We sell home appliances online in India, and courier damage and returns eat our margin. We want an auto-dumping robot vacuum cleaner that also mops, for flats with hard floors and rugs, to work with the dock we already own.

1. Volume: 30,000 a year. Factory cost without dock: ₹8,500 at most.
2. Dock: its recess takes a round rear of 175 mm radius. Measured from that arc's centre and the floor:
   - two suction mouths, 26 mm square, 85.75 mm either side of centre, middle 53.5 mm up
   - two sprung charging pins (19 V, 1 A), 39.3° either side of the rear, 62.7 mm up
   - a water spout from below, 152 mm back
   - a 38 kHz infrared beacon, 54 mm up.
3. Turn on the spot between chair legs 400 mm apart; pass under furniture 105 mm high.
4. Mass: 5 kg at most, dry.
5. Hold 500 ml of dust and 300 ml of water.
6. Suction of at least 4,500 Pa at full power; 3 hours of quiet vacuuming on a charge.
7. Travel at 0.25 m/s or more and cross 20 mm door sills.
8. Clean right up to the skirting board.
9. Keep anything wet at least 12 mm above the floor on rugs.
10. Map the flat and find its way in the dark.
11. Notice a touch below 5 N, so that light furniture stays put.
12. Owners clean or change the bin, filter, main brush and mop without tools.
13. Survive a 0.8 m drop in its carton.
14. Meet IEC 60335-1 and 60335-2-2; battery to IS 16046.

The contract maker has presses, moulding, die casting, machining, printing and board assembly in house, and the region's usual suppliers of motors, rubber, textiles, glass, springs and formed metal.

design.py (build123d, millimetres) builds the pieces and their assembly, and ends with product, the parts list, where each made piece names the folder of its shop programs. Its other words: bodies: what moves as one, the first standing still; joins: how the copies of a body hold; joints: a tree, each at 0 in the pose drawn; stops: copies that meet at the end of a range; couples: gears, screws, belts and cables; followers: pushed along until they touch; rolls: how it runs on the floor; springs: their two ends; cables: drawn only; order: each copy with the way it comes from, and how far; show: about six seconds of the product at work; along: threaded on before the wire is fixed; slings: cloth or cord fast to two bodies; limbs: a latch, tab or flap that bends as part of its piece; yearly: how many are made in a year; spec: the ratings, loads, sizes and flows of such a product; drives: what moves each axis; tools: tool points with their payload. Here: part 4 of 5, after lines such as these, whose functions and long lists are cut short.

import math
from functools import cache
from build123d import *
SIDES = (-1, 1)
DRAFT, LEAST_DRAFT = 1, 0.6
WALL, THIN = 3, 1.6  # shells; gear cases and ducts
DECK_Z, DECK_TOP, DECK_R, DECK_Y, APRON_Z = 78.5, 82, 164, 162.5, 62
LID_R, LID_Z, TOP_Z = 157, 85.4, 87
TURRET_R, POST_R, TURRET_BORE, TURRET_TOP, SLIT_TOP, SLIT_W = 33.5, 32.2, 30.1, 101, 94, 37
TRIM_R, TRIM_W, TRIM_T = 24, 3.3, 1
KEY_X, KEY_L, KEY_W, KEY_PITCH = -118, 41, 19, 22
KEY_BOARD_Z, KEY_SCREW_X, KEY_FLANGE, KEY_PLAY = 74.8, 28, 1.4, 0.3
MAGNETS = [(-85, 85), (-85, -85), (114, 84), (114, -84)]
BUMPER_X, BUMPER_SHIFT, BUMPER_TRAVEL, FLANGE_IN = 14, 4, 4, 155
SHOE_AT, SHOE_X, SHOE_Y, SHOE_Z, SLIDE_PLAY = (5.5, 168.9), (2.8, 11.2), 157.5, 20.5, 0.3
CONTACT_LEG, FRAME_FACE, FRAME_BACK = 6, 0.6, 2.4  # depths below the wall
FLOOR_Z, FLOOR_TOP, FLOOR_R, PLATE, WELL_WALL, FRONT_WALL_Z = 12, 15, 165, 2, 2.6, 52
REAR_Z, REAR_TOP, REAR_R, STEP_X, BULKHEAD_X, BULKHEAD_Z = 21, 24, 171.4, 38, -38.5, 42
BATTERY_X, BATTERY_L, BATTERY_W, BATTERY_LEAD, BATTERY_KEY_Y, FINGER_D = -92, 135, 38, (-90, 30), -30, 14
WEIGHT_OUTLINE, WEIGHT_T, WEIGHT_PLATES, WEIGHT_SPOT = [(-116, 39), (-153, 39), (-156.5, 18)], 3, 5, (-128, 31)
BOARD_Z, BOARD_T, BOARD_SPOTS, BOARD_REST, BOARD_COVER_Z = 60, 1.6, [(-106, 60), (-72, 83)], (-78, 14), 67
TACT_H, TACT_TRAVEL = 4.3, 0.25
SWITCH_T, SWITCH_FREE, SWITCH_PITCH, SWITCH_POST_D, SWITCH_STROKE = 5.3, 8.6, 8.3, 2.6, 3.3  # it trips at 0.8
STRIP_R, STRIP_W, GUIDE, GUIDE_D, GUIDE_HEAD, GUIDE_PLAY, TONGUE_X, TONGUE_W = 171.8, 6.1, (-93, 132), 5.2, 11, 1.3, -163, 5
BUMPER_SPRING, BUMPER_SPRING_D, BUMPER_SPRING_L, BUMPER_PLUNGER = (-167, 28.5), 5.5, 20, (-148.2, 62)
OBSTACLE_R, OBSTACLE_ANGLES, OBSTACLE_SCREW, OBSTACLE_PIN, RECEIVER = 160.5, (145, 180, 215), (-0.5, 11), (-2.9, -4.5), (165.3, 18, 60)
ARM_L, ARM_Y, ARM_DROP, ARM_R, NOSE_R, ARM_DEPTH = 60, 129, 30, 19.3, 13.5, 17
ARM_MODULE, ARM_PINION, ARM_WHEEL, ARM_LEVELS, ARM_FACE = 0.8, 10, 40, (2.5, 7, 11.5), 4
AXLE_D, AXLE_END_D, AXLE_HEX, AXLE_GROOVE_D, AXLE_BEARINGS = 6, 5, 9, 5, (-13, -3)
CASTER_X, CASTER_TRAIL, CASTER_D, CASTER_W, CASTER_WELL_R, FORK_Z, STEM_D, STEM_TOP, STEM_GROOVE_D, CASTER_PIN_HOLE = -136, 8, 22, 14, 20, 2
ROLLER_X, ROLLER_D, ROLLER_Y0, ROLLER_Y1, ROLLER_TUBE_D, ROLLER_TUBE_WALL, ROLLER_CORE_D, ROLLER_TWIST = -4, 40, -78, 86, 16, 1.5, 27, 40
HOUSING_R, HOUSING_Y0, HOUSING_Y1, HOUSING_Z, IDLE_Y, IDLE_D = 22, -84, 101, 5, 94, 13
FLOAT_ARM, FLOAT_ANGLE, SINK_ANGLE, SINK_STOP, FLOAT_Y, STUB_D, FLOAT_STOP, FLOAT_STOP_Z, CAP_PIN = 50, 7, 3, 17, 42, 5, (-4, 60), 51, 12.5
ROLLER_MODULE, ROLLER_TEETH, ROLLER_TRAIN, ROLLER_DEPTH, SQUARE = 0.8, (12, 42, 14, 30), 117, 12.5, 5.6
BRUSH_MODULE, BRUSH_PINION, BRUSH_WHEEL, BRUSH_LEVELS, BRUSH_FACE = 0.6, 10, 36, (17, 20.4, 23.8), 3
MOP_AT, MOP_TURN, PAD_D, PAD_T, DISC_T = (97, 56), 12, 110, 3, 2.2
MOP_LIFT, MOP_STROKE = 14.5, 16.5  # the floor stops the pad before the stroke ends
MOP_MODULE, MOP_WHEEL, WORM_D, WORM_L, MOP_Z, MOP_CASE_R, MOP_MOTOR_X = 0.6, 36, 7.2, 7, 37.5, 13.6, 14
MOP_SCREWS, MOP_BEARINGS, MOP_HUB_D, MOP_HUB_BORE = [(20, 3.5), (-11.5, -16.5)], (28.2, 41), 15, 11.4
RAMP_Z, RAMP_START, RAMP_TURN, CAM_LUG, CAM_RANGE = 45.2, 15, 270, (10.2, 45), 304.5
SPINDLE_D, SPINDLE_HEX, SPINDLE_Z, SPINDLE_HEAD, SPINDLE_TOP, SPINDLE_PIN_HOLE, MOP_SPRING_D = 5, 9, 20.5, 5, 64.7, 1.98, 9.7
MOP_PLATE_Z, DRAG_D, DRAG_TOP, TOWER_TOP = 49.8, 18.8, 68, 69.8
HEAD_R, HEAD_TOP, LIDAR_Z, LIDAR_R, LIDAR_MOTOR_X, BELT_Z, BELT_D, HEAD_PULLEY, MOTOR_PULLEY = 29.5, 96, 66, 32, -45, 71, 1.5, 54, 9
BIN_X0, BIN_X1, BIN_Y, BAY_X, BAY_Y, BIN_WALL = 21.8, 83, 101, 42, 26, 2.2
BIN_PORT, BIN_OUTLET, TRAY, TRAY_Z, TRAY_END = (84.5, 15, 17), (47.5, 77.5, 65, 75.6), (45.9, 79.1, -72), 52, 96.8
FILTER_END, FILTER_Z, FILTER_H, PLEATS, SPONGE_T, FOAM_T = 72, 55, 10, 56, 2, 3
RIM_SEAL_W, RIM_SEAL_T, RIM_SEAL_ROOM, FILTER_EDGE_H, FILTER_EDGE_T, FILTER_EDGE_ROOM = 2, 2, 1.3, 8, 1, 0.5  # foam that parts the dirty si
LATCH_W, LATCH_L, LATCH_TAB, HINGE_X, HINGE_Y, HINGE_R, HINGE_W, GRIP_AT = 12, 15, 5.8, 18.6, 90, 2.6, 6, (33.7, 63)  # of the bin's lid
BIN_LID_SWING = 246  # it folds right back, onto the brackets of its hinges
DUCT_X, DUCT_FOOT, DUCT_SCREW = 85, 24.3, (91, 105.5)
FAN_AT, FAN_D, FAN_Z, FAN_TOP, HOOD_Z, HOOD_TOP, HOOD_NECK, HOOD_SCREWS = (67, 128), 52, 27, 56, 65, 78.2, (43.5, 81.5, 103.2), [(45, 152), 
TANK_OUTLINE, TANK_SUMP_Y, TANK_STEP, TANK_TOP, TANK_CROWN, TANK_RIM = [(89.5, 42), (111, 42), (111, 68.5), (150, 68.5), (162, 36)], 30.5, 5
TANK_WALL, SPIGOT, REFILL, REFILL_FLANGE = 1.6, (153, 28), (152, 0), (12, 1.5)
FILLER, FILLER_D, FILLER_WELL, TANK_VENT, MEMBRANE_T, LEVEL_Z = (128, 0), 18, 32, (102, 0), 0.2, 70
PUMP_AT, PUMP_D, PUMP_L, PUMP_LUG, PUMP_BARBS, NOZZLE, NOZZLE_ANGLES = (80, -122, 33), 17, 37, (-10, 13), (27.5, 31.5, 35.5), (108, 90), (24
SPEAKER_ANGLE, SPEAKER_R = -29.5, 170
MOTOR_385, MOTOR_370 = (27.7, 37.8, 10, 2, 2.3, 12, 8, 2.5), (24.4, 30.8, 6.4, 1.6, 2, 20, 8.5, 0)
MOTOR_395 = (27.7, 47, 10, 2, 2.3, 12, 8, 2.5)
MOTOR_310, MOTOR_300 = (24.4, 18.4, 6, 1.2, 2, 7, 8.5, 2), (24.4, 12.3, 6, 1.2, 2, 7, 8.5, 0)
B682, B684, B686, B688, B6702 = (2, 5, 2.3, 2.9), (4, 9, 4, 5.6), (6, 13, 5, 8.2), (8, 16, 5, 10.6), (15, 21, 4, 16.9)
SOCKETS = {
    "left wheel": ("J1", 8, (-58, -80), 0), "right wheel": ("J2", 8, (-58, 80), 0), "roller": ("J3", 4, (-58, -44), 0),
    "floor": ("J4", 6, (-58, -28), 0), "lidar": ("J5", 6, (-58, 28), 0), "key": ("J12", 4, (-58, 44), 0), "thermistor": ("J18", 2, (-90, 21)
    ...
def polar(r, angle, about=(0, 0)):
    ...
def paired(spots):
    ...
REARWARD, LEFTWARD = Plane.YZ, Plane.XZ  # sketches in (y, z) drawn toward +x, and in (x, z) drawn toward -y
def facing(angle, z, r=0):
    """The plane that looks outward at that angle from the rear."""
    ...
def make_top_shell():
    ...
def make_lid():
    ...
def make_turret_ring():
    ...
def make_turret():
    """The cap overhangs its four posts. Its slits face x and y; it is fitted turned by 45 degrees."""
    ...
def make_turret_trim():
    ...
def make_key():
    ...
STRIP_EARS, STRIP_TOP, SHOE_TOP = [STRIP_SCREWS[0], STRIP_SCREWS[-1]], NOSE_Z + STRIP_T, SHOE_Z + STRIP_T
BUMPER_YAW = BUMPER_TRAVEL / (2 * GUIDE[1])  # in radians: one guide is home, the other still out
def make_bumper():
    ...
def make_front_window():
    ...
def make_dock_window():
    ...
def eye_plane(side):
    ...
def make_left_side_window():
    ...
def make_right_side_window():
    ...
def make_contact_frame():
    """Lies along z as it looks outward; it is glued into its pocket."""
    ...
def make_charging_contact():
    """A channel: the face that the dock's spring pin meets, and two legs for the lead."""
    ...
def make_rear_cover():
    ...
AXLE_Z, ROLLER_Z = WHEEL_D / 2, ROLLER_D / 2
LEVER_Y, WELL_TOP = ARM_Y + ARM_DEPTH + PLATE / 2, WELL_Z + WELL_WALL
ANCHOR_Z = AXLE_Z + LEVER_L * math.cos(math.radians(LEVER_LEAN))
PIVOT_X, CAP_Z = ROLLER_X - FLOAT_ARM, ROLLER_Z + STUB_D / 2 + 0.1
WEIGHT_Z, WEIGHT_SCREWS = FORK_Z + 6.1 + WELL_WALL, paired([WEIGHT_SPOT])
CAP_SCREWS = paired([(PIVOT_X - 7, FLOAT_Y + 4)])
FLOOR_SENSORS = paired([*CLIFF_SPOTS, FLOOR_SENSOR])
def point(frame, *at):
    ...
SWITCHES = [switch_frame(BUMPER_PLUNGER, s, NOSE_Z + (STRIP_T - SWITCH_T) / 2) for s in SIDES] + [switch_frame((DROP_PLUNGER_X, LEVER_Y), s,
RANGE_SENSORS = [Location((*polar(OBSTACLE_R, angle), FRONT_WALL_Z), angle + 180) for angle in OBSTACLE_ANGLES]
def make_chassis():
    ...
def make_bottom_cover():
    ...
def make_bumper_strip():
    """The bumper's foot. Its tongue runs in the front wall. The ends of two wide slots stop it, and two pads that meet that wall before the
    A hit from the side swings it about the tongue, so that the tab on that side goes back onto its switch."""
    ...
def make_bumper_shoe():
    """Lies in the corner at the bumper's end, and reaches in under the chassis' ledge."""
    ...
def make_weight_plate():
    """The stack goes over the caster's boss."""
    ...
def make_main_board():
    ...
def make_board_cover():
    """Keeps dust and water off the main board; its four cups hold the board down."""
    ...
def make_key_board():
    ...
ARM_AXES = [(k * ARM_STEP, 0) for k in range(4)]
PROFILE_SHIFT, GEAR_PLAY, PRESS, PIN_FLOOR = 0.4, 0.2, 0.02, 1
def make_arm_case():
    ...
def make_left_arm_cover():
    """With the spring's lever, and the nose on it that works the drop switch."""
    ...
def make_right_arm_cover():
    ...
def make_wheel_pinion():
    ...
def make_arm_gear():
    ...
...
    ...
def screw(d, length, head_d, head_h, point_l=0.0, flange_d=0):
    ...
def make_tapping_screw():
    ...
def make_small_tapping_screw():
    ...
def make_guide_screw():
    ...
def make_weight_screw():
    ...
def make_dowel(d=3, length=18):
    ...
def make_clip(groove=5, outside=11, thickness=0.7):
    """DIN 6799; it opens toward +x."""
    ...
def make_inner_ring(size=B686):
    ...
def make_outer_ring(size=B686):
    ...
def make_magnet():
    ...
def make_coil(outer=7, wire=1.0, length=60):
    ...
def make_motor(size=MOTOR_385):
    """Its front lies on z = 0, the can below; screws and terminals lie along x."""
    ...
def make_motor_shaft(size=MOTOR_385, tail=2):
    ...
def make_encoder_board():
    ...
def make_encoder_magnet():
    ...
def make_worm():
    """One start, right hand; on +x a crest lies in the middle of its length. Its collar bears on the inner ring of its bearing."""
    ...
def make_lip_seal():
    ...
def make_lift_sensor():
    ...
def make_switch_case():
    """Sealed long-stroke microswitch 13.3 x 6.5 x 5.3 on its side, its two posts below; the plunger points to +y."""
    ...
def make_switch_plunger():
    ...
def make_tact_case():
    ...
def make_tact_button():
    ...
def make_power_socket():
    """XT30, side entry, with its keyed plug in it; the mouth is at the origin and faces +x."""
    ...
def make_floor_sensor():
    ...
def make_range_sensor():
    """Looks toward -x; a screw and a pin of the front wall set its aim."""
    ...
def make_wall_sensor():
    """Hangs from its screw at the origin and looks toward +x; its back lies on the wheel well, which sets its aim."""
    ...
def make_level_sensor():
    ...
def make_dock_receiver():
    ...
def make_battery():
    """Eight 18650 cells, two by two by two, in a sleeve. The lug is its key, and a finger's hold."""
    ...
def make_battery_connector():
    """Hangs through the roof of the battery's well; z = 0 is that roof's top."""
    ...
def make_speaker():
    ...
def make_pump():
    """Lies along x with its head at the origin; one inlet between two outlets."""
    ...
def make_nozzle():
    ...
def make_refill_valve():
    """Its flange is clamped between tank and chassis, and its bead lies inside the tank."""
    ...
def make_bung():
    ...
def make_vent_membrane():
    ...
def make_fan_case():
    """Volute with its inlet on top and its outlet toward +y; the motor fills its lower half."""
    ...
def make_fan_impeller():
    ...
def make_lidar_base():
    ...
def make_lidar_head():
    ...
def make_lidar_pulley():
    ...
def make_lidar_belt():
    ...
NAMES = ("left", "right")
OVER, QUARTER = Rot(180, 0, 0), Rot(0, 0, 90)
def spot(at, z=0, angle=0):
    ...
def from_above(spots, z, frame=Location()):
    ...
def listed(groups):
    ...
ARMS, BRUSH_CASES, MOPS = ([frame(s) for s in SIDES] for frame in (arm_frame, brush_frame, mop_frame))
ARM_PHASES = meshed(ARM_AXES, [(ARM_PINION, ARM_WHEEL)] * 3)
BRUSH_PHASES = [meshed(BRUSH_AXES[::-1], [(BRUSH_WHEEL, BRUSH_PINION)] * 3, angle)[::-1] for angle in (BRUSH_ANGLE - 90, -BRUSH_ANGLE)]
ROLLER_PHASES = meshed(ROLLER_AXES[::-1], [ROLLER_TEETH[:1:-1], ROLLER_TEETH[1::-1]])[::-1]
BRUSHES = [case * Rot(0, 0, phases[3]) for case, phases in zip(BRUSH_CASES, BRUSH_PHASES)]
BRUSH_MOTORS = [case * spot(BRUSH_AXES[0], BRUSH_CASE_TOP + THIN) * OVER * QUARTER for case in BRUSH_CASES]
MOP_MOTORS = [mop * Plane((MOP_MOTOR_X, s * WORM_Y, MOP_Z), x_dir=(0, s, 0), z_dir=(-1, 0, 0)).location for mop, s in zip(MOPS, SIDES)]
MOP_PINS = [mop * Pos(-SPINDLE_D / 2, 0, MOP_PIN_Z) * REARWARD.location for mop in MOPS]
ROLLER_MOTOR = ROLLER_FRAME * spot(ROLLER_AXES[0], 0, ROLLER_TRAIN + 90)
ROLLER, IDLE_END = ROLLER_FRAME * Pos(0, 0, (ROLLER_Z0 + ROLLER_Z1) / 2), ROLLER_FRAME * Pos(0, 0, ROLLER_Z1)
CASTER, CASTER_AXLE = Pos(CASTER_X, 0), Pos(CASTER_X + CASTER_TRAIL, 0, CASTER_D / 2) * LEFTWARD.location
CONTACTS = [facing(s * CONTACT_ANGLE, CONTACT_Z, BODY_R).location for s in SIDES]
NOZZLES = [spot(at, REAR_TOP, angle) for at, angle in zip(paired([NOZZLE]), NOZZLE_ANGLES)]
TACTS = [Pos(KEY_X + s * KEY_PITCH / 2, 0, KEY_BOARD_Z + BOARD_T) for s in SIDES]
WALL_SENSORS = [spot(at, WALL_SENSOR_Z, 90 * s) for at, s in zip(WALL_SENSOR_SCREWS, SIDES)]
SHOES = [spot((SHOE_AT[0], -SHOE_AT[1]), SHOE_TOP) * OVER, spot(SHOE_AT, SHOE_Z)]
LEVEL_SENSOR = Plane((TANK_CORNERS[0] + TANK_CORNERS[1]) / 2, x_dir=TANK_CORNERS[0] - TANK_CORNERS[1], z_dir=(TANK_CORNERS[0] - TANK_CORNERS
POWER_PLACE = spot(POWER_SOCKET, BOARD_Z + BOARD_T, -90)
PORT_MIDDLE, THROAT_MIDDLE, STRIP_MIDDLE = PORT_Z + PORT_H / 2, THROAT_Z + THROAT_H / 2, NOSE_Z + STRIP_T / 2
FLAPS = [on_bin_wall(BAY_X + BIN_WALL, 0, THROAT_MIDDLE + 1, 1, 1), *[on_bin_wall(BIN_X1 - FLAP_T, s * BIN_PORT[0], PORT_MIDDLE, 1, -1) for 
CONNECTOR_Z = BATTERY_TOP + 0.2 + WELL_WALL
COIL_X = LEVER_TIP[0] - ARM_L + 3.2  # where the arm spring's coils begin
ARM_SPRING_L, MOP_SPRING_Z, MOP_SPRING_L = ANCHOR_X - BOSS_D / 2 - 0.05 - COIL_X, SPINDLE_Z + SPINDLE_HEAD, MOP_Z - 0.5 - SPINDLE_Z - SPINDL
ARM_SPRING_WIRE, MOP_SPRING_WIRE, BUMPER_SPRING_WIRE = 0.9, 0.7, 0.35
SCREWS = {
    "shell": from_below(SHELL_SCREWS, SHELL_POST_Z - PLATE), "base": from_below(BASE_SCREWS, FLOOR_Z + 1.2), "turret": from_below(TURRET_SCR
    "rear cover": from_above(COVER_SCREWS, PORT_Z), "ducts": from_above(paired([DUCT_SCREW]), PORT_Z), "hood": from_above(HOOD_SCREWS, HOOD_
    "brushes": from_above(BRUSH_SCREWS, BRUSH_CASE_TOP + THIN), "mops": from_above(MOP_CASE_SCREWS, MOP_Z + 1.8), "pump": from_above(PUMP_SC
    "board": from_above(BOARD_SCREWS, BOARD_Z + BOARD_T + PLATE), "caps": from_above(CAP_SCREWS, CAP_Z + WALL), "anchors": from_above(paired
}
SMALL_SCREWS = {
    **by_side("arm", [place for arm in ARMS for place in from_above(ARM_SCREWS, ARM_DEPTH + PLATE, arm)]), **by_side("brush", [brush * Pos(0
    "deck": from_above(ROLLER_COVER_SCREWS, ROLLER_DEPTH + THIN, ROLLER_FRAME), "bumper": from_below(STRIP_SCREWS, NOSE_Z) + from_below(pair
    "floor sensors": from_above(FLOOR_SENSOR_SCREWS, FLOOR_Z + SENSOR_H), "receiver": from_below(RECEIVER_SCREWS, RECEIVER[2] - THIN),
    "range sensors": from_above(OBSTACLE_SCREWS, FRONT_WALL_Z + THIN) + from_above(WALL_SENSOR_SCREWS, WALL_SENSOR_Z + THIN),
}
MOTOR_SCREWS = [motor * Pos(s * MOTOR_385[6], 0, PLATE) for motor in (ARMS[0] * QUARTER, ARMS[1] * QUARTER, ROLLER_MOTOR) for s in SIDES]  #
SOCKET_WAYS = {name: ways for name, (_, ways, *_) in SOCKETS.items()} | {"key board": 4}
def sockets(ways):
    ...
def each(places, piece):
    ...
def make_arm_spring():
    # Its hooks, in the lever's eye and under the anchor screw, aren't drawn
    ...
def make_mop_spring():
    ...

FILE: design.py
def make_bumper_spring():
    return make_coil(BUMPER_SPRING_D, BUMPER_SPRING_WIRE, BUMPER_SPRING_L)


if __name__ == "__main__":
    bearings_682 = [motor * Pos(0, 0, MOP_MOTOR_X - WORM_END_X) for motor in MOP_MOTORS]
    bearings_686 = [arm * Pos(ARM_L, 0, z) for arm in ARMS for z in AXLE_BEARINGS]
    bearings_6702 = [mop * Pos(0, 0, z) for mop in MOPS for z in MOP_BEARINGS]
    wheels = [arm * spot(ARM_AXES[3], 0, ARM_PHASES[3]) for arm in ARMS]
    assembly = Compound(children=[
        Location() * make_chassis(),  # Chassis-1
        Location() * make_bottom_cover(),  # Bottom cover-1
        Location() * make_top_shell(),  # Top shell-1
        Location() * make_rear_cover(),  # Rear cover-1
        Location() * make_lid(),  # Lid-1
        Location() * make_turret_ring(),  # Turret ring-1
        Rot(0, 0, 45) * make_turret(),  # Turret-1
        Pos(0, 0, TURRET_TOP - TRIM_T) * make_turret_trim(),  # Turret trim-1
        Pos(KEY_X, 0) * make_key(),  # Key-1
        Location() * make_dock_window(),  # Dock window-1
        *each(CONTACTS, make_contact_frame()),  # Contact frame
        *each([place * Pos(0, 0, -FRAME_FACE) for place in CONTACTS], make_charging_contact()),  # Charging contact
        Location() * make_bumper(),  # Bumper-1
        Location() * make_bumper_strip(),  # Bumper strip-1
        *each(SHOES, make_bumper_shoe()),  # Bumper shoe
        Location() * make_front_window(),  # Front window-1
        eye_plane(-1).location * make_left_side_window(),  # Left side window-1
        eye_plane(1).location * make_right_side_window(),  # Right side window-1
        *each([spot(at, STRIP_MIDDLE) * REARWARD.location for at in paired([BUMPER_SPRING])], make_bumper_spring()),  # Bumper spring
        # Wheel arms
        *each(ARMS, make_arm_case()),  # Arm case
        ARMS[0] * make_left_arm_cover(),  # Left arm cover-1
        ARMS[1] * make_right_arm_cover(),  # Right arm cover-1
        *each([arm * QUARTER for arm in ARMS], make_motor()),  # Wheel motor
        *each(ARMS, make_motor_shaft(tail=7.1)),  # Wheel motor shaft
        *each([arm * QUARTER for arm in ARMS], make_encoder_board()),  # Encoder
        *each(ARMS, make_encoder_magnet()),  # Encoder magnet
        *each([arm * Pos(0, 0, ARM_LEVELS[0] - GEAR_PLAY) for arm in ARMS], make_wheel_pinion()),  # Wheel pinion
        *each([arm * spot(ARM_AXES[k], ARM_LEVELS[k - 1], ARM_PHASES[k]) for arm in ARMS for k in (1, 2)], make_arm_gear()),  # Arm gear
        *each([arm * spot(ARM_AXES[k], PIN_FLOOR) for arm in ARMS for k in (1, 2)], make_dowel(3, 18)),  # Arm gear pin
        *each([wheel * Pos(0, 0, ARM_LEVELS[2]) for wheel in wheels], make_axle_gear()),  # Axle gear
        *each(wheels, make_axle()),  # Axle

        *each([arm * spot(ARM_AXES[3], AXLE_GROOVE[0]) for arm in ARMS], make_clip()),  # Axle clip
        *each(bearings_686, make_inner_ring()),  # Axle bearing inner ring
        *each(bearings_686, make_outer_ring()),  # Axle bearing outer ring
        *each(wheels, make_wheel_hub()),  # Wheel hub
        *each(wheels, make_tyre()),  # Tyre
        *each([spot(at, ANCHOR_Z) * REARWARD.location for at in paired([(COIL_X, LEVER_Y)])], make_arm_spring()),  # Arm spring
        # Caster
        CASTER * make_caster_fork(),  # Caster fork-1
        CASTER * make_caster_stem(),  # Caster stem-1
        CASTER * Pos(0, 0, STEM_GROOVE[0]) * make_clip(3.2, 7, 0.6),  # Stem clip-1
        CASTER_AXLE * make_caster_wheel(),  # Caster wheel-1
        CASTER_AXLE * Pos(0, 0, -10) * make_dowel(3, 20),  # Caster pin-1
        *each([Pos(0, 0, WEIGHT_Z + k * WEIGHT_T) for k in range(WEIGHT_PLATES)], make_weight_plate()),  # Weight plate
        # Side brushes
        *each(BRUSH_CASES, make_brush_gear_case()),  # Brush gear case
        *each(BRUSH_CASES, make_brush_gear_cover()),  # Brush gear cover
        *each(BRUSH_MOTORS, make_motor(MOTOR_310)),  # Brush motor
        *each(BRUSH_MOTORS, make_motor_shaft(MOTOR_310)),  # Brush motor shaft
        *each([case * spot(BRUSH_AXES[0], BRUSH_LEVELS[2] - GEAR_PLAY, phases[0]) for case, phases in zip(BRUSH_CASES, BRUSH_PHASES)], make_brush_pinion()),  # Brush pinion
        *each([case * spot(BRUSH_AXES[k], BRUSH_GEAR_LEVELS[k - 1], phases[k]) for case, phases in zip(BRUSH_CASES, BRUSH_PHASES) for k in (1, 2)], make_brush_gear()),  # Brush gear
        *each([case * spot(BRUSH_AXES[k], FLOOR_TOP) for case in BRUSH_CASES for k in (1, 2)], make_dowel(2, 14)),  # Brush gear pin
        *each(BRUSHES, make_brush_shaft()),  # Brush shaft
        *each(BRUSHES, make_side_brush()),  # Side brush
        *each(BRUSHES, make_brush_arms()),  # Brush arms
        *each([brush * Rot(0, 0, 120 * k) for brush in BRUSHES for k in range(3)], make_bristle_tuft()),  # Bristle tuft
        # Roller deck
        Location() * make_roller_housing(),  # Roller housing-1
        ROLLER_FRAME * make_roller_gear_case(),  # Roller gear case-1
        ROLLER_FRAME * make_roller_gear_cover(),  # Roller gear cover-1
        ROLLER_MOTOR * make_motor(MOTOR_395),  # Roller motor-1
        ROLLER_MOTOR * make_motor_shaft(MOTOR_395),  # Roller motor shaft-1
        ROLLER_FRAME * spot(ROLLER_AXES[0], ROLLER_LEVELS[1] - GEAR_PLAY, ROLLER_PHASES[0]) * make_roller_pinion(),  # Roller pinion-1
        ROLLER_FRAME * spot(ROLLER_AXES[1], ROLLER_LEVELS[1], ROLLER_PHASES[1]) * make_roller_gear(),  # Roller gear-1
        ROLLER_FRAME * spot(ROLLER_AXES[1]) * make_dowel(3, 14),  # Roller gear pin-1
        ROLLER_FRAME * make_roller_drive_gear(),  # Roller drive gear-1
        ROLLER_FRAME * Pos(0, 0, ROLLER_BEARING_Z) * make_inner_ring(B688),  # Drive bearing inner ring-1
        ROLLER_FRAME * Pos(0, 0, ROLLER_BEARING_Z) * make_outer_ring(B688),  # Drive bearing outer ring-1
        ROLLER_FRAME * Pos(0, 0, ROLLER_BEARING_Z - 3.2) * make_felt_ring(),  # Felt ring-1
        ROLLER * make_roller_tube(),  # Roller tube-1
        ROLLER * make_roller_blades(),  # Roller blades-1
        *each([ROLLER * Rot(0, 0, 120 * k + 60) for k in range(3)], make_bristle_row()),  # Bristle row
        ROLLER_FRAME * Pos(0, 0, ROLLER_Z0) * OVER * make_drive_plug(),  # Drive plug-1
        IDLE_END * make_idle_plug(),  # Idle plug-1
        IDLE_END * Pos(0, 0, -6) * make_inner_ring(B684),  # Idle bearing inner ring-1
        IDLE_END * Pos(0, 0, -6) * make_outer_ring(B684),  # Idle bearing outer ring-1
        IDLE_END * make_idle_cap(),  # Idle cap-1
        Location() * make_roller_guard(),  # Roller guard-1
        Pos(ROLLER_X + 20.5, (ROLLER_Y0 + ROLLER_Y1) / 2, HOUSING_Z - PLATE - 2) * make_guard_lip(),  # Guard lip-1
        *each(from_above(CAP_SCREWS, CAP_Z), make_pivot_cap()),  # Pivot cap
        Pos(THROAT_X, 0, THROAT_MIDDLE) * REARWARD.location * make_bellows(),  # Bellows-1
        Pos(BELLOWS_END, 0, THROAT_MIDDLE) * REARWARD.location * make_inlet_gasket(),  # Inlet gasket-1
        # Mop drives
        MOPS[0] * make_left_mop_case(),  # Left mop case-1
        MOPS[1] * make_right_mop_case(),  # Right mop case-1
        MOPS[0] * make_left_mop_cover(),  # Left mop cover-1
        MOPS[1] * make_right_mop_cover(),  # Right mop cover-1
        MOPS[0] * make_left_mop_gear(),  # Left mop gear-1
        MOPS[1] * make_right_mop_gear(),  # Right mop gear-1
        *each(MOP_MOTORS, make_motor(MOTOR_370)),  # Mop motor
        *each(MOP_MOTORS, make_motor_shaft(MOTOR_370)),  # Mop motor shaft
        *each([motor * spot((0, 0), MOP_MOTOR_X, 180) for motor in MOP_MOTORS], make_worm()),  # Worm
        *each(bearings_682, make_inner_ring(B682)),  # Worm bearing inner ring
        *each(bearings_682, make_outer_ring(B682)),  # Worm bearing outer ring
        *each(bearings_6702, make_inner_ring(B6702)),  # Mop bearing inner ring
        *each(bearings_6702, make_outer_ring(B6702)),  # Mop bearing outer ring
        *each([mop * Pos(0, 0, MOP_FLOOR) for mop in MOPS], make_lip_seal()),  # Lip seal
        *each(MOPS, make_drag_sleeve()),  # Drag sleeve
        MOPS[0] * make_left_wrap_spring(),  # Left wrap spring-1
        MOPS[1] * make_right_wrap_spring(),  # Right wrap spring-1
        *each(MOPS, make_spindle()),  # Spindle
        *each(MOP_PINS, make_dowel(2, 12)),  # Spindle pin
        *each([mop * Pos(0, 0, MOP_SPRING_Z) for mop in MOPS], make_mop_spring()),  # Mop spring
        *each([mop * Pos(0, 0, TOWER_TOP) for mop in MOPS], make_lift_sensor()),  # Lift sensor
        *each(MOPS, make_mop_disc()),  # Mop disc
        *each([mop * Pos(0, 0, MOP_LIFT) for mop in MOPS], make_mop_pad()),  # Mop pad
        # Lidar
        Location() * make_lidar_base(),  # Lidar base-1
        Location() * make_lidar_head(),  # Lidar head-1
        Pos(0, 0, BELT_Z - 2) * make_inner_ring(B6702),  # Lidar bearing inner ring-1
        Pos(0, 0, BELT_Z - 2) * make_outer_ring(B6702),  # Lidar bearing outer ring-1
        Pos(LIDAR_MOTOR_X, 0, LIDAR_Z) * make_motor(MOTOR_300),  # Lidar motor-1
        Pos(LIDAR_MOTOR_X, 0, LIDAR_Z) * make_motor_shaft(MOTOR_300),  # Lidar motor shaft-1
        Pos(LIDAR_MOTOR_X, 0) * make_lidar_pulley(),  # Lidar pulley-1
        Location() * make_lidar_belt(),  # Lidar belt-1
        # Air
        Location() * make_bin(),  # Bin-1
        Location() * make_bin_lid(),  # Bin lid-1
        *each([Pos(HINGE_X, s * HINGE_Y + HINGE_W, BIN_TOP) * LEFTWARD.location for s in SIDES], make_dowel(2, 2 * HINGE_W)),  # Hinge pin
        Location() * make_filter_tray(),  # Filter tray-1
        Pos(0, 0, TRAY_Z + THIN) * make_filter_sponge(),  # Filter sponge-1
        Pos(0, 0, FILTER_Z) * make_pleated_filter(),  # Pleated filter-1
        Pos(0, 0, FILTER_Z + FILTER_H - FILTER_EDGE_H) * make_filter_edge(),  # Filter edge-1
        Pos(0, 0, BIN_TOP - RIM_SEAL_T) * make_rim_seal(),  # Rim seal-1
        Pos(0, BIN_Y - BIN_WALL, BIN_TOP) * Rot(-LEAST_DRAFT, 0, 0) * LEFTWARD.location * make_filter_seal(),  # Filter seal-1
        FLAPS[0] * make_inlet_flap(),  # Inlet flap-1
        *each(FLAPS[1:], make_port_flap()),  # Port flap
        *each([Pos(DUCT_X - FOAM_T, s * BIN_PORT[0], PORT_MIDDLE) * REARWARD.location for s in SIDES], make_port_gasket()),  # Port gasket
        Pos(DUCT_X, 0) * REARWARD.location * make_left_duct(),  # Left duct-1
        DUCT_FRAME * make_right_duct(),  # Right duct-1
        Pos(0, HOOD_NECK[2]) * LEFTWARD.location * make_outlet_gasket(),  # Outlet gasket-1
        Location() * make_fan_hood(),  # Fan hood-1
        Pos(0, 0, FAN_TOP - 1) * make_fan_seal(),  # Fan seal-1
        spot(FAN_AT, REAR_TOP) * make_fan_cushion(),  # Fan cushion-1
        spot(FAN_AT) * make_fan_case(),  # Fan case-1
        spot(FAN_AT) * make_fan_impeller(),  # Fan impeller-1
        # Water
        Location() * make_tank(),  # Tank-1
        Location() * make_tank_lid(),  # Tank lid-1
        spot(REFILL, REAR_TOP) * make_refill_valve(),  # Refill valve-1
        spot(FILLER, FILLER_Z) * make_bung(),  # Bung-1
        spot(TANK_VENT, TANK_CROWN - PLATE - MEMBRANE_T) * make_vent_membrane(),  # Vent membrane-1
        LEVEL_SENSOR * make_level_sensor(),  # Level sensor-1
        Pos(*PUMP_AT) * make_pump(),  # Pump-1
        *each(NOZZLES, make_nozzle()),  # Nozzle
        # Electrics
        Pos(BATTERY_X, 0, FLOOR_Z) * make_battery(),  # Battery-1
        spot(BATTERY_LEAD, CONNECTOR_Z) * make_battery_connector(),  # Battery connector-1
        Pos(0, 0, BOARD_Z) * make_main_board(),  # Main board-1
        Location() * make_board_cover(),  # Board cover-1
        Pos(KEY_X, 0, KEY_BOARD_Z) * make_key_board(),  # Key board-1
        *sockets(2),  # Two-way socket
        *sockets(4),  # Four-way socket
        *sockets(5),  # Five-way socket
        *sockets(6),  # Six-way socket
        *sockets(7),  # Seven-way socket
        *sockets(8),  # Eight-way socket
        *sockets(10),  # Ten-way socket
        POWER_PLACE * make_power_socket(),  # Power socket-1
        *each(TACTS, make_tact_case()),  # Key switch
        *each(TACTS, make_tact_button()),  # Key switch button
        *each(SWITCHES, make_switch_case()),  # Microswitch
        *each(SWITCHES, make_switch_plunger()),  # Microswitch plunger
        *each(from_above(FLOOR_SENSORS[:4], FLOOR_Z), make_floor_sensor()),  # Cliff sensor
        spot(FLOOR_SENSORS[4], FLOOR_Z) * make_floor_sensor(),  # Flow sensor-1
        spot(FLOOR_SENSORS[5], FLOOR_Z) * make_floor_sensor(),  # Carpet sensor-1
        *each(RANGE_SENSORS, make_range_sensor()),  # Range sensor
        *each(WALL_SENSORS, make_wall_sensor()),  # Wall sensor
        Pos(RECEIVER[0], 0, RECEIVER[2]) * make_dock_receiver(),  # Dock receiver-1
        facing(SPEAKER_ANGLE, REAR_TOP, SPEAKER_R).location * make_speaker(),  # Speaker-1
        # Fasteners
        *each(from_above(MAGNETS, DECK_TOP - 4) + from_above(MAGNETS, DECK_TOP) + from_above(paired([MOP_AT]), SPINDLE_Z - 3), make_magnet()),  # Magnet
        *each(listed(SCREWS), make_tapping_screw()),  # Screw
        *each(listed(SMALL_SCREWS), make_small_tapping_screw()),  # Small screw
        *each(from_above(paired([GUIDE]), STRIP_TOP + SLIDE_PLAY), make_guide_screw()),  # Guide screw
        *each(from_above(WEIGHT_SCREWS, WEIGHT_Z + WEIGHT_PLATES * WEIGHT_T), make_weight_screw()),  # Weight screw
        *each(MOTOR_SCREWS, screw(2.5, 5, 5, 2.1)),  # Motor screw
        *each([motor * Pos(s * MOTOR_310[6], 0, THIN) for motor in BRUSH_MOTORS for s in SIDES], screw(2, 4, 4, 1.6)),  # Brush motor screw
    ])


# ---------------------------------------------------------------- product

UP, DOWN, FRONT, REAR, LEFT, RIGHT = [0, 0, 1], [0, 0, -1], [-1, 0, 0], [1, 0, 0], [0, -1, 0], [0, 1, 0]
WHITE, BLACK, GREY, SMOKED, ACETAL = "#ececec plastic", "#141414 plastic", "#3c3c3c plastic", "#1b1b1d plastic", "#f1ecdf plastic"
POM, GF30 = "acetal (POM)", "PA6-GF30"
WHEEL_RATIO, BRUSH_RATIO = ARM_WHEEL / ARM_PINION, BRUSH_WHEEL / BRUSH_PINION


def copies(name, count, first=1):
    return [f"{name}-{first + k}" for k in range(count)]


def numbered(name, groups):
    names = iter(copies(name, len(listed(groups))))
    return {group: [next(names) for _ in places] for group, places in groups.items()}


def direction(frame, *way):
    return [round(v, 6) for v in (frame * Pos(*way)).position - frame.position]


def made(material, finish, *names, **words):
    return {name: {"folder": name.lower().replace(" ", "_"), "material": material, "finish": finish, **words} for name in names}


def bought(name, material, finish, **grams):
    """The pieces of a unit, each with its mass."""
    return {piece.replace("_", " "): {"bought": name, "material": material, "finish": finish, "grams": mass} for piece, mass in grams.items()}


def motor_unit(piece, name, size, grams):
    unit = bought(name, "steel", "zinc steel", **{piece: grams, f"{piece} shaft": 0.5})
    offset, thread = size[6:]
    if thread:
        unit[piece]["threads"] = [{"male": False, "d": thread, "pitch": 0.45 if thread > 2 else 0.4, "from": [s * offset, 0, 0], "to": [s * offset, 0, -4]} for s in SIDES]
    return unit


def bearing(piece, name):
    return {f"{piece} {ring} ring": {"bought": name} for ring in ("inner", "outer")}


def rings(piece, n=1):
    return [f"{piece} inner ring-{n}", f"{piece} outer ring-{n}"]


def put(names, way=UP, travel=100, **words):
    return {"put": [names] if isinstance(names, str) else names, "from": way, "travel": travel, **words}


def put_along(names, *path):
    return {"put": [names] if isinstance(names, str) else names, "path": [list(move) for move in path]}


def hinge(name, on, frame, axis=(0, 0, 1), **words):
    return {"name": name, "type": "hinge", "on": on, "moves": name, "at": point(frame, 0, 0, 0), "axis": direction(frame, *axis), **words}


def slide(name, on, frame, axis, travel, **words):
    return hinge(name, on, frame, axis, range=[0, travel], **words) | {"type": "slide"}


def train(joints, gears, ratios):
    """Each joint follows the one before it, from the output back to the motor."""
    return [{"follows": joints[k + 1], "drive": joints[k], "ratio": -ratio, "between": [gears[k + 1], gears[k]]} for k, ratio in enumerate(ratios)]


def flap(name, copy, frame, root, thickness):
    """Glued above its root; the air lifts the rest off the bin's wall."""
    return {"name": name, "of": copy, "box": [[-30, -30, -1], [30, root, 2]], "at": point(frame, 0, root, thickness), "axis": direction(frame, -1, 0, 0), "range": [0, 40]}


def drive(joint, motor, n, rated, peak, rpm):
    return {"joint": joint, "by": [f"{motor}-{n}", f"{motor} shaft-{n}"], "rated": rated, "peak": peak, "speed": 6 * rpm}


BIG, SMALL = numbered("Screw", SCREWS), numbered("Small screw", SMALL_SCREWS)
SOCKET_PIECES = {2: "Two-way socket", 4: "Four-way socket", 5: "Five-way socket", 6: "Six-way socket", 7: "Seven-way socket", 8: "Eight-way socket", 10: "Ten-way socket"}
SOCKET_COPIES = {name: f"{SOCKET_PIECES[ways]}-{list(SOCKET_WAYS.values())[:k + 1].count(ways)}" for k, (name, ways) in enumerate(SOCKET_WAYS.items())}
MAIN_SOCKETS = [SOCKET_COPIES[name] for name in SOCKETS] + ["Power socket-1"]
FILTER = "pleated filter H11 with foam edge"
LIDAR = "triangulating lidar unit 5 V 1.5 W, class 1, with DC motor and belt"
LIDAR_PARTS = ["Lidar base-1", "Lidar head-1", *rings("Lidar bearing"), "Lidar motor-1", "Lidar motor shaft-1", "Lidar pulley-1", "Lidar belt-1"]

pieces = {
    **made("ABS", WHITE, "Top shell", "Rear cover", "Lid", "Bumper", "Contact frame"), **made("PC-ABS", WHITE, "Turret"),
    **made("ABS", BLACK, "Turret ring", "Turret trim"), **made("PC-ABS", BLACK, "Left duct", "Right duct", "Fan hood"),
    **made("PC-ABS", GREY, "Chassis", "Bottom cover", "Bumper strip", "Bumper shoe", "Roller housing", "Roller gear case", "Roller gear cover", "Roller guard", "Pivot cap", "Brush gear case", "Brush gear cover"),
    **made("ABS", GREY, "Drive plug", "Idle plug", "Idle cap", "Bin lid", "Filter tray"), **made("aluminium 6063-T6", "aluminium", "Roller tube"),
    **made(GF30, BLACK, "Wheel hub", "Left mop case", "Right mop case", "Left mop cover", "Right mop cover", "Mop disc"),
    **made("ABS", "clear", "Bin"), **made("ABS", "#4f9fdc plastic", "Tank", "Tank lid"), **made("PC", WHITE, "Key"), **made("PC V0", "#d5dade plastic", "Board cover"),
    **made("PC", SMOKED, "Front window", "Dock window", "Left side window", "Right side window"),
    **made(GF30, BLACK, "Arm case", "Left arm cover", "Right arm cover"), **made("PA6", BLACK, "Caster fork"), **made("PA6", WHITE, "Caster wheel", "Side brush"),
    **made(POM, ACETAL, "Wheel pinion", "Arm gear", "Axle gear", "Brush pinion", "Brush gear", "Brush shaft", "Roller pinion", "Roller gear", "Roller drive gear", "Left mop gear", "Right mop gear", "Drag sleeve"),
    **made("galvanised steel DX51D", "zinc steel", "Weight plate"), **made("TPU", "#ececec rubber", "Brush arms"),
    **made("TPU", "black rubber", "Tyre"), **made("rubber EPDM", "#d8691e rubber", "Roller blades"), **made("rubber EPDM", "black rubber", "Bellows", "Guard lip", "Inlet flap", "Port flap"),
    **made("foam", "#2b2b2b foam", "Inlet gasket", "Filter seal", "Rim seal", "Port gasket", "Outlet gasket", "Fan seal", "Fan cushion", "Filter sponge"), **made("felt", "#c9ccd0 felt", "Felt ring", "Mop pad"),
    **made("cold-heading steel C10C", "zinc steel", "Axle", "Caster stem"), **made("stainless steel 430", "stainless steel", "Spindle"), **made("brass C260", "nickel", "Charging contact"),
    **made("spring steel", "steel", "Arm spring"), **made("stainless steel 304", "stainless steel", "Mop spring", "Bumper spring"), **made("FR4", "green", "Main board", "Key board"),
    **made("stainless spring steel 301", "stainless steel", "Left wrap spring", "Right wrap spring", flexible=True),
    **motor_unit("Wheel motor", "brushed DC motor RS-385, 12 V, 9500 rpm, with knurled shaft and rear shaft", MOTOR_385, 75), **motor_unit("Roller motor", "brushed DC motor RS-395, 12 V, 9500 rpm, with knurled shaft", MOTOR_395, 100),
    **motor_unit("Brush motor", "brushed DC motor RF-310, 12 V, 7500 rpm, with knurled shaft", MOTOR_310, 28), **motor_unit("Mop motor", "brushed DC motor RK-370, 12 V, 9500 rpm", MOTOR_370, 51),
    **bought("two-channel Hall encoder board 3.3 V for a 385 motor", "FR4", "green", Encoder=2.5), **bought("plastic-bonded ferrite encoder magnet 11 x 2.5, 10 poles", "ferrite", "#303030 plastic", Encoder_magnet=1),
    **bought("worm, module 0.6, one start, 2 mm bore, with collar", "brass", "brass", Worm=2.8), **bought("lip seal 15 x 19 x 3", "rubber NBR", "black rubber", Lip_seal=0.3),
    **bought("ball bearing 682, 2 x 5 x 2.3, shielded", "steel", "steel", Worm_bearing_inner_ring=0.06, Worm_bearing_outer_ring=0.14),
    **bought(LIDAR, "ABS", BLACK, Lidar_base=55, Lidar_head=70, Lidar_pulley=0.5), **bought(LIDAR, "rubber NBR", "black rubber", Lidar_belt=0.5),
    **bought(LIDAR, "steel", "steel", Lidar_bearing_inner_ring=1.5, Lidar_bearing_outer_ring=2, Lidar_motor=21.6, Lidar_motor_shaft=0.3),
    **bought("brushless suction motor with impeller and driver, 14.4 V 45 W, 5200 Pa", "PBT", BLACK, Fan_case=115, Fan_impeller=20),
    **bought("diaphragm pump 12 V 1 W, two outlets", "PA6", WHITE, Pump=18), **bought("barbed elbow nozzle for 2 mm tube, with ribbed stem", "PP", WHITE, Nozzle=0.2),
    **bought("duckbill valve 8 mm", "silicone", "#d9d9d9 rubber", Refill_valve=0.3), **bought(FILTER, "paper", "white", Pleated_filter=12), **bought(FILTER, "foam", "#2b2b2b foam", Filter_edge=0.3),
    **bought("silicone bung 18 mm with tab", "silicone", "#d9d9d9 rubber", Bung=1), **bought("self-adhesive vent membrane 10 mm, ePTFE on a polyester backing", "PET", "white", Vent_membrane=0.02),
    **bought("capacitive water level sensor 3.3 V", "PC", BLACK, Level_sensor=0.5), **bought("XT30 side-entry socket with plug, 15 A", "PA6", "#e0b52a plastic", Power_socket=2.5),
    **bought("nylon bristle tuft", "nylon bristles", BLACK, Bristle_tuft=0.2), **bought("nylon bristle strip", "nylon bristles", GREY, Bristle_row=2.5),
    **bought("lithium-ion pack 14.4 V 5200 mAh, 4S2P 18650, with protection and thermistor", "PVC", "#2a62b8 plastic", Battery=400),
    **bought("battery connector with three spring contacts, 15 A", "PA6", BLACK, Battery_connector=1.5), **bought("pin 3 x 20, knurled at one end", "steel", "zinc steel", Caster_pin=1.1),
    **bought("hinge pin 2 x 12, knurled at one end", "steel", "zinc steel", Hinge_pin=0.3),
    **{piece: {"bought": f"JST PH side-entry socket with plug, {ways} ways, 2 A", "material": "PA6", "finish": ACETAL, "grams": 0.1 * ways} for ways, piece in SOCKET_PIECES.items()},
    **bought("SMD tact switch 6 x 6 x 4.3, 50 mA, 1.6 N", "PA6", BLACK, Key_switch=0.25, Key_switch_button=0.025),
    **bought("sealed long-stroke microswitch 13.3 x 6.5 x 5.3, 1 A, 0.5 N, with posts and solder tags", "PBT", BLACK, Microswitch=0.5, Microswitch_plunger=0.01),
    **bought("infrared cliff sensor 3.3 V", "PC", SMOKED, Cliff_sensor=2), **bought("optical flow sensor 3.3 V", "PC", SMOKED, Flow_sensor=2), **bought("ultrasonic carpet sensor 3.3 V", "PC", BLACK, Carpet_sensor=2),
    **bought("infrared range sensor 3.3 V", "PC", SMOKED, Range_sensor=2), **bought("infrared wall sensor 3.3 V", "PC", SMOKED, Wall_sensor=3),
    **bought("infrared dock receiver 3.3 V, 38 kHz", "PC", SMOKED, Dock_receiver=4),
    **bought("reflective optical switch 3.3 V", "PC", BLACK, Lift_sensor=0.5), **bought("box speaker 8 ohm 1 W", "ABS", BLACK, Speaker=6),
    **bearing("Axle bearing", "BEARING 686"), **bearing("Drive bearing", "BEARING 688"), **bearing("Idle bearing", "BEARING 684"),
    **bought("ball bearing 6702, 15 x 21 x 4, shielded", "steel", "steel", Mop_bearing_inner_ring=1.4, Mop_bearing_outer_ring=1.9),
    **{piece: {"bought": name} for piece, name in {
        "Screw": "TAPPING 2.9x9.5", "Weight screw": "TAPPING 2.9x22", "Small screw": "TAPPING 2.2x6.5", "Motor screw": "ISO7045 M2.5x5", "Brush motor screw": "ISO7045 M2x4",
        "Arm gear pin": "ISO2338 3x18", "Roller gear pin": "ISO2338 3x14", "Brush gear pin": "ISO2338 2x14", "Spindle pin": "ISO2338 2x12",
        "Axle clip": "DIN6799 5", "Stem clip": "DIN6799 3.2", "Magnet": "MAGNET 6x3"}.items()},
    "Guide screw": {"bought": "flanged tapping screw 2.9 x 8", "material": "steel", "finish": "zinc steel", "grams": 1.1, "threads": [{"male": True, "d": 2.9, "pitch": -1.3, "from": [0, 0, 0], "to": [0, 0, -8]}]},
}

ROLLER_GEARS = ["Roller drive gear-1", "Roller gear-1", "Roller pinion-1"]
bodies = {
    "frame": ["Chassis-1"],
    "bumper": ["Bumper-1", "Bumper strip-1", *copies("Bumper shoe", 2), "Front window-1", "Left side window-1", "Right side window-1", *SMALL["bumper"]],
    "key": ["Key-1", *copies("Key switch button", 2)],
    "lid": ["Lid-1", "Turret ring-1", *copies("Magnet", 4, 5)],
    "bin lid": ["Bin lid-1", "Rim seal-1"],
    "bin": ["Bin-1", *copies("Hinge pin", 2), "Filter tray-1", "Filter sponge-1", "Pleated filter-1", "Filter edge-1", "Filter seal-1", "Inlet flap-1", *copies("Port flap", 2)],
    "caster": ["Caster fork-1", "Caster stem-1", "Stem clip-1", "Caster pin-1"], "caster wheel": ["Caster wheel-1"],
    "deck": ["Roller housing-1", "Roller gear case-1", "Roller gear cover-1", "Roller motor-1", "Roller gear pin-1", "Drive bearing outer ring-1", "Felt ring-1", "Idle bearing outer ring-1", "Idle cap-1",
             "Roller guard-1", "Guard lip-1", *SMALL["deck"], *copies("Motor screw", 2, 5)],
    # The roller comes off its drive gear's square, with the idle cap, once the guard is off; here they are one body
    "roller": ["Roller drive gear-1", "Drive bearing inner ring-1", "Roller tube-1", "Roller blades-1", *copies("Bristle row", 3), "Drive plug-1", "Idle plug-1", "Idle bearing inner ring-1"],
    "roller gear": ["Roller gear-1"], "roller motor": ["Roller motor shaft-1", "Roller pinion-1"],
    "lidar": ["Lidar head-1", "Lidar bearing outer ring-1"], "lidar motor": ["Lidar motor shaft-1", "Lidar pulley-1"], "fan": ["Fan impeller-1"],
}
YAW = round(math.degrees(BUMPER_YAW), 2)

joints = [
    {"name": "bumper", "type": "turn-slide", "on": "frame", "moves": "bumper", "at": [TONGUE_X, 0, STRIP_MIDDLE], "axis": REAR, "about": UP,
     "range": {"slide": [0, BUMPER_TRAVEL], "turn": [-YAW, YAW]}, "after": {"bumper.slide": BUMPER_TRAVEL / 2}},
    # The cap rocks onto one switch or the other, and the buttons don't rise with its play
    slide("key", "frame", Pos(KEY_X, 0, TOP_Z), DOWN, TACT_TRAVEL, holds_by=["Key switch-1", "Key switch button-1"]) | {"range": [-KEY_PLAY, TACT_TRAVEL]},
    slide("lid", "frame", Pos(0, 0, LID_Z), UP, 200, loose=True),  # it pulls off four pairs of magnets, 1 apart
    slide("bin", "frame", Pos(BAY_X, 0, DECK_TOP), UP, 100, loose=True, after={"lid": 200}),
    hinge("bin lid", "bin", Pos(HINGE_X, 0, BIN_TOP), LEFT, range=[0, BIN_LID_SWING], holds_by="hand", after={"lid": 200, "bin": 100, "bin latch": 5}),
    hinge("caster", "frame", CASTER * Pos(0, 0, STEM_TOP)), hinge("caster wheel", "caster", CASTER_AXLE, DOWN),
    hinge("deck", "frame", Pos(PIVOT_X, 0, ROLLER_Z), LEFT, range=[-SINK_ANGLE, FLOAT_ANGLE], holds_by="load", lifted=True),  # it floats both ways; its weight bends blades and bristles by 1, until the guard's lip rides on the floor
    hinge("roller", "deck", ROLLER_FRAME),
    hinge("roller gear", "deck", ROLLER_FRAME * spot(ROLLER_AXES[1])), hinge("roller motor", "deck", ROLLER_MOTOR),
    hinge("lidar", "frame", Pos(0, 0, BELT_Z)), hinge("lidar motor", "frame", Pos(LIDAR_MOTOR_X, 0, BELT_Z)), hinge("fan", "frame", spot(FAN_AT, FAN_TOP - 15)),
]
stops = [{"joint": "bumper.slide", "at": at, "between": ["Bumper strip-1", "Chassis-1"]} for at in (0, BUMPER_TRAVEL)] + [
    {"joint": "deck", "at": -SINK_ANGLE, "between": ["Roller housing-1", "Chassis-1"]}, {"joint": "deck", "at": FLOAT_ANGLE, "between": ["Roller housing-1", "Top shell-1"]},
    {"joint": "key", "at": -KEY_PLAY, "between": ["Key-1", "Top shell-1"]}, {"joint": "key", "at": TACT_TRAVEL, "between": ["Key switch button-1", "Key switch-1"]},
    {"joint": "bin lid", "at": BIN_LID_SWING, "between": ["Bin lid-1", "Bin-1"]}]
couples = train(["roller", "roller gear", "roller motor"], ROLLER_GEARS, [ROLLER_TEETH[3] / ROLLER_TEETH[2], ROLLER_TEETH[1] / ROLLER_TEETH[0]]) + [
    {"follows": "lidar motor", "drive": "lidar", "between": ["Lidar pulley-1", "Lidar head-1"], "belt": "Lidar belt-1"}]
drives = [drive("roller", "Roller motor", 1, 0.07, 0.25, 1100), drive("lidar", "Lidar motor", 1, 0.003, 0.015, 360),
          {"joint": "fan", "by": ["Fan case-1", "Fan impeller-1"], "rated": 0.012, "peak": 0.02, "speed": 6 * 30000}]
followers, springs, groups = [], [], []
joins = [
    ["Turret ring-1", "Lid-1", "weld"], ["Turret trim-1", "Turret-1", "glue"], ["Dock window-1", "Top shell-1", "glue"], ["Speaker-1", "Chassis-1", "glue"],
    *[[f"{window} window-1", "Bumper-1", "glue"] for window in ("Front", "Left side", "Right side")],
    *[[magnet, seat, "glue"] for magnet, seat in zip(copies("Magnet", 10), 4 * ["Top shell-1"] + 4 * ["Lid-1"] + copies("Mop disc", 2))],
    *[[SOCKET_COPIES[name], "Main board-1" if name in SOCKETS else "Key board-1", "solder"] for name in SOCKET_COPIES],
    *[[switch, "Chassis-1", "glue"] for switch in copies("Microswitch", 4)], ["Battery connector-1", "Chassis-1", "glue"],
    ["Caster stem-1", "Caster fork-1", "press"], ["Caster pin-1", "Caster fork-1", "press"], ["Stem clip-1", "Caster stem-1", "snap"],
    ["Roller gear case-1", "Roller housing-1", "weld"], *[["Roller gear pin-1", f"Roller gear {half}-1", "press"] for half in ("case", "cover")], ["Drive bearing outer ring-1", "Roller gear case-1", "press"],
    ["Drive bearing inner ring-1", "Roller drive gear-1", "press"], ["Roller pinion-1", "Roller motor shaft-1", "press"], ["Felt ring-1", "Roller gear case-1", "glue"],
    ["Roller blades-1", "Roller tube-1", "overmould"], *[[row, "Roller blades-1", "glue"] for row in copies("Bristle row", 3)], ["Drive plug-1", "Roller tube-1", "glue"], ["Idle plug-1", "Roller tube-1", "glue"],
    ["Idle bearing inner ring-1", "Idle plug-1", "press"], ["Idle bearing outer ring-1", "Idle cap-1", "press"], ["Roller guard-1", "Roller housing-1", "snap"], ["Guard lip-1", "Roller guard-1", "glue"],
    ["Bellows-1", "Roller housing-1", "glue"], ["Bellows-1", "Chassis-1", "glue"], ["Inlet gasket-1", "Bellows-1", "glue"],
    *[[pin, "Bin-1", "press"] for pin in copies("Hinge pin", 2)], *[[part, "Bin-1", "glue"] for part in ("Filter seal-1", "Inlet flap-1", *copies("Port flap", 2))],
    ["Rim seal-1", "Bin lid-1", "glue"], ["Outlet gasket-1", "Fan hood-1", "glue"], ["Fan cushion-1", "Chassis-1", "glue"], ["Fan seal-1", "Fan case-1", "glue"], ["Tank lid-1", "Tank-1", "weld"], ["Refill valve-1", "Tank-1", "press"],
    ["Bung-1", "Tank lid-1", "press"], ["Vent membrane-1", "Tank lid-1", "glue"], ["Level sensor-1", "Tank-1", "glue"], ["Power socket-1", "Main board-1", "solder"],
]

for k, (s, side) in enumerate(zip(SIDES, NAMES)):
    n, Side, arm, case, mop = k + 1, side.title(), ARMS[k], BRUSH_CASES[k], MOPS[k]
    own = lambda name, count=1: copies(name, count, count * k + 1)
    one = lambda name: f"{name}-{n}"
    outward, inward = [0, s, 0], [0, -s, 0]
    joins += [[one("Contact frame"), "Top shell-1", "glue"], [one("Charging contact"), one("Contact frame"), "glue"], [one("Key switch"), "Key board-1", "solder"], ["Key-1", one("Key switch button"), "rests"],
              [one("Port gasket"), f"{Side} duct-1", "glue"], [one("Nozzle"), "Chassis-1", "press"]]
    springs += [{"copy": one("Bumper spring"), "from": ["bumper", [BUMPER_SPRING[0], s * BUMPER_SPRING[1], STRIP_MIDDLE]], "to": ["frame", [BUMPER_SPRING[0] + BUMPER_SPRING_L, s * BUMPER_SPRING[1], STRIP_MIDDLE]]}]
    for kind, number, presser in (("bumper", n, "Bumper strip-1"), ("drop", n + 2, f"{Side} arm cover-1")):
        name, plunger = f"{side} {kind} switch", f"Microswitch plunger-{number}"
        bodies[name] = [plunger]
        joints.append(slide(name, "frame", SWITCHES[number - 1] * Pos(0, SWITCH_FREE, SWITCH_T / 2), LEFT, SWITCH_STROKE))
        followers.append({"joint": name, "between": [plunger, presser], "toward": -1})

    # Wheel arm: 64 to 1 in three spur stages
    shafts, gears = [f"{side} wheel{part}" for part in ("", " second gear", " first gear", " motor")], [one("Axle gear"), *own("Arm gear", 2)[::-1], one("Wheel pinion")]
    inner, outer, pins, cover = own("Axle bearing inner ring", 2), own("Axle bearing outer ring", 2), own("Arm gear pin", 2), f"{Side} arm cover-1"
    bodies |= {f"{side} arm": [one("Arm case"), cover, one("Wheel motor"), one("Encoder"), *pins, *outer, *own("Motor screw", 2), *SMALL[f"{side} arm"]],
               shafts[0]: [one("Axle"), gears[0], one("Axle clip"), *inner, one("Wheel hub"), one("Tyre")], shafts[1]: gears[1:2], shafts[2]: gears[2:3],
               shafts[3]: [one("Wheel motor shaft"), gears[3], one("Encoder magnet")]}
    joints += [hinge(f"{side} arm", "frame", arm, (0, 0, s), range=[0, ARM_DROP], lifted=True), *[hinge(name, f"{side} arm", arm * spot(at), (0, 0, -s)) for name, at in zip(shafts, ARM_AXES[::-1])]]
    stops += [{"joint": f"{side} arm", "at": 0, "between": [one("Arm case"), "Chassis-1"]}, {"joint": f"{side} arm", "at": ARM_DROP, "between": [cover, "Chassis-1"]}]
    couples += train(shafts, gears, [WHEEL_RATIO] * 3)
    drives.append(drive(shafts[0], "Wheel motor", n, 0.3, 0.65, 80))
    springs.append({"copy": one("Arm spring"), "from": [f"{side} arm", [COIL_X, s * LEVER_Y, ANCHOR_Z]], "to": ["frame", [COIL_X + ARM_SPRING_L, s * LEVER_Y, ANCHOR_Z]]})
    joins += [*[[part, one("Arm case"), "press"] for part in outer + pins], *[[pin, cover, "press"] for pin in pins], [gears[0], one("Axle"), "press"], [one("Axle clip"), one("Axle"), "snap"], [one("Tyre"), one("Wheel hub"), "overmould"],
              [gears[3], one("Wheel motor shaft"), "press"], [one("Encoder magnet"), one("Wheel motor shaft"), "press"], [one("Encoder"), one("Wheel motor"), "solder"]]
    groups += [{"group": f"{side} wheel", "steps": [put(one("Wheel hub")), {"put": [one("Tyre")], "in_place": "poured"}, put(one("Axle"), inward, 50)]},  # the tyre is injected over the hub
               {"group": f"{side} arm", "steps": [
                   put(one("Arm case")), put([inner[0], outer[0]], inward, 30), put([inner[1], outer[1]], outward, 30), put([one("Wheel motor"), one("Wheel motor shaft")], inward, 50),
                   put(own("Motor screw", 2), outward, 30), put(one("Encoder"), inward, 15), put(one("Encoder magnet"), inward, 15), put(gears[3], outward, 30), put(pins, outward, 30),
                   put(f"@{side} wheel", inward, 60), put_along(one("Axle clip"), (-7, 0, 0), (0, 30 * s, 0)), put(gears[2], outward, 30), put(gears[1], outward, 30), put(gears[0], outward, 30),
                   put(cover, outward, 30), put(SMALL[f"{side} arm"], outward, 20)]}]

    # Side brush: 47 to 1 in three spur stages
    shafts, gears = [f"{side} brush{part}" for part in ("", " second gear", " first gear", " motor")], [one("Brush shaft"), *own("Brush gear", 2)[::-1], one("Brush pinion")]
    pins, tufts = own("Brush gear pin", 2), own("Bristle tuft", 3)
    bodies |= {shafts[0]: [gears[0], one("Side brush"), one("Brush arms"), *tufts, *SMALL[f"{side} brush"]], shafts[1]: gears[1:2], shafts[2]: gears[2:3], shafts[3]: [one("Brush motor shaft"), gears[3]]}
    joints += [hinge(name, "frame", case * spot(at, BRUSH_LEVELS[1]), (0, 0, s)) for name, at in zip(shafts, BRUSH_AXES[::-1])]
    couples += train(shafts, gears, [BRUSH_RATIO] * 3)
    drives.append(drive(shafts[0], "Brush motor", n, 0.04, 0.2, 150))
    joins += [*[[pin, one(f"Brush gear {half}"), "press"] for pin in pins for half in ("case", "cover")], [gears[3], one("Brush motor shaft"), "press"],
              [one("Brush arms"), one("Side brush"), "overmould"], *[[tuft, one("Brush arms"), "glue"] for tuft in tufts]]
    groups += [{"group": f"{side} brush motor", "steps": [put(one("Brush gear cover")), put([one("Brush motor"), one("Brush motor shaft")], UP, 20), put(own("Brush motor screw", 2), DOWN, 15), put(gears[3], DOWN, 15)]},
               {"group": f"{side} brush drive", "steps": [put(one("Brush gear case")), put(pins, UP, 30), *[put(gear, UP, 30) for gear in gears[:3]], put(f"@{side} brush motor", UP, 30)]},
               {"group": f"{side} brush", "steps": [put(one("Side brush")), {"put": [one("Brush arms")], "in_place": "poured"}, put(tufts, UP, 15)]}]  # the arms are injected over the hub

    # Mop: 36 to 1 by a worm; turned backward, the pin climbs the ramp and lifts the pad. The stroke's last 2 is used only off the floor
    spin, cam, lift, gear = f"{side} mop", f"{side} mop cam", f"{side} mop lift", f"{Side} mop gear-1"
    inner, outer = own("Mop bearing inner ring", 2), own("Mop bearing outer ring", 2)
    bodies |= {spin: [gear, *inner], f"{spin} motor": [one("Mop motor shaft"), one("Worm"), one("Worm bearing inner ring")], cam: [one("Drag sleeve")],
               lift: [one("Spindle"), one("Spindle pin"), one("Mop disc"), one("Mop pad"), f"Magnet-{8 + n}"]}
    joints += [hinge(spin, "frame", mop * Pos(0, 0, MOP_Z), (0, 0, s)), hinge(f"{spin} motor", "frame", MOP_MOTORS[k]),
               hinge(cam, spin, mop * Pos(0, 0, RAMP_Z), (0, 0, -s), range=[0, CAM_RANGE], holds_by=[f"{Side} wrap spring-1", one("Drag sleeve")], lifted=True),
               slide(lift, cam, mop * Pos(0, 0, SPINDLE_Z), DOWN, MOP_STROKE, lifted=True)]
    couples.append({"follows": f"{spin} motor", "drive": spin, "ratio": MOP_WHEEL, "between": [one("Worm"), gear]})
    followers.append({"joint": lift, "between": [one("Spindle pin"), gear], "toward": 1})
    drives.append(drive(spin, "Mop motor", n, 0.14, 0.22, 220))  # 7 and 11 mN m at the motor; the greased worm passes 55%
    springs.append({"copy": one("Mop spring"), "from": [lift, point(mop, 0, 0, MOP_SPRING_Z)], "to": [spin, point(mop, 0, 0, MOP_SPRING_Z + MOP_SPRING_L)]})
    joins += [*[[ring, gear, "press"] for ring in inner], [outer[0], f"{Side} mop case-1", "press"], [outer[1], f"{Side} mop cover-1", "press"], [one("Lip seal"), f"{Side} mop case-1", "press"],
              [one("Worm"), one("Mop motor shaft"), "press"], [one("Spindle pin"), one("Spindle"), "press"],
              [one("Lift sensor"), f"{Side} mop cover-1", "glue"], [f"Magnet-{8 + n}", one("Spindle"), "magnet"],
              [one("Mop pad"), one("Mop disc"), "glue"]]
    groups += [{"group": f"{side} spindle", "steps": [put(gear), put([inner[1], outer[1]], UP, 30), put(one("Mop spring"), DOWN, 20), put(one("Spindle"), DOWN, 50), put(one("Spindle pin"), direction(mop, 1, 0, 0), 20),
                                                      put(one("Drag sleeve"), UP, 30), put(f"{Side} wrap spring-1", UP, 10)]},
               {"group": f"{side} worm", "steps": [put([one("Mop motor"), one("Mop motor shaft")]), *[put(part, direction(mop, -1, 0, 0), 20) for part in (one("Worm"), rings("Worm bearing", n))]]},
               {"group": f"{side} mop drive", "steps": [put(f"{Side} mop case-1"), put(one("Lip seal"), UP, 20), put([inner[0], outer[0]], UP, 20), put(f"@{side} worm", UP, 30), put(f"@{side} spindle", UP, 50),
                                                        put(f"{Side} mop cover-1", UP, 40), put(one("Lift sensor"), UP, 10)]},
               {"group": f"{side} mop", "steps": [put(one("Mop disc")), put(f"Magnet-{8 + n}", UP, 15), put(one("Mop pad"), DOWN, 15)]},
               {"group": f"{side} duct", "steps": [put(f"{Side} duct-1"), put(one("Port gasket"), FRONT, 10)]},
               {"group": f"{side} contact", "steps": [put(one("Contact frame")), put(one("Charging contact"), direction(CONTACTS[k], 0, 0, 1), 15)]}]


def pair(name):
    return [f"@{side} {name}" for side in NAMES]


def in_turn(names, way=UP, travel=100):
    return [put(name, way, travel) for name in names]


groups += [
    {"group": "caster", "steps": [put("Caster fork-1"), put("Caster stem-1", DOWN, 45), put("Caster wheel-1", DOWN, 25), put("Caster pin-1", LEFT, 30)]},
    {"group": "deck", "steps": [put("Roller gear case-1"), put(rings("Drive bearing"), LEFT, 25), put("Felt ring-1", RIGHT, 10), put("Roller housing-1", RIGHT, 20), put(["Roller motor-1", "Roller motor shaft-1"], RIGHT, 20),
                                put(copies("Motor screw", 2, 5), LEFT, 25), put("Roller gear pin-1", LEFT, 25), *in_turn(ROLLER_GEARS, LEFT, 30), put("Roller gear cover-1", LEFT, 15), put(SMALL["deck"], LEFT, 15),
                                put("Bellows-1", REAR, 15), put("Inlet gasket-1", REAR, 10)]},
    {"group": "roller", "steps": [put("Roller tube-1"), {"put": ["Roller blades-1"], "in_place": "poured"},  # vulcanised onto the tube in a press
                                  *[put(f"Bristle row-{k + 1}", direction(ROLLER, *polar(1, 120 * k + 60 + ROLLER_TWIST / 2), 0), 30) for k in range(3)],
                                  put("Drive plug-1", LEFT, 15), put("Idle plug-1", RIGHT, 15), put(rings("Idle bearing"), RIGHT, 15), put("Idle cap-1", RIGHT, 15)]},
    {"group": "guard", "steps": [put("Roller guard-1"), put("Guard lip-1", DOWN, 10)]},
    {"group": "tank lid", "steps": [put("Tank lid-1"), put("Vent membrane-1", DOWN, 10), put("Bung-1", UP, 10)]},
    {"group": "tank", "steps": [put("Tank-1"), put("Refill valve-1", DOWN, 20), put("@tank lid", UP, 10), put("Level sensor-1", direction(LEVEL_SENSOR, 0, 0, 1), 10)]},
    {"group": "hood", "steps": [put("Fan hood-1"), put("Outlet gasket-1", LEFT, 10)]},
    {"group": "main board", "steps": [put("Main board-1"), put(MAIN_SOCKETS, UP, 10)]},
    {"group": "key board", "steps": [put("Key board-1"), *[put([f"Key switch-{n}", f"Key switch button-{n}"], UP, 10) for n in (1, 2)], put(SOCKET_COPIES["key board"], DOWN, 10)]},
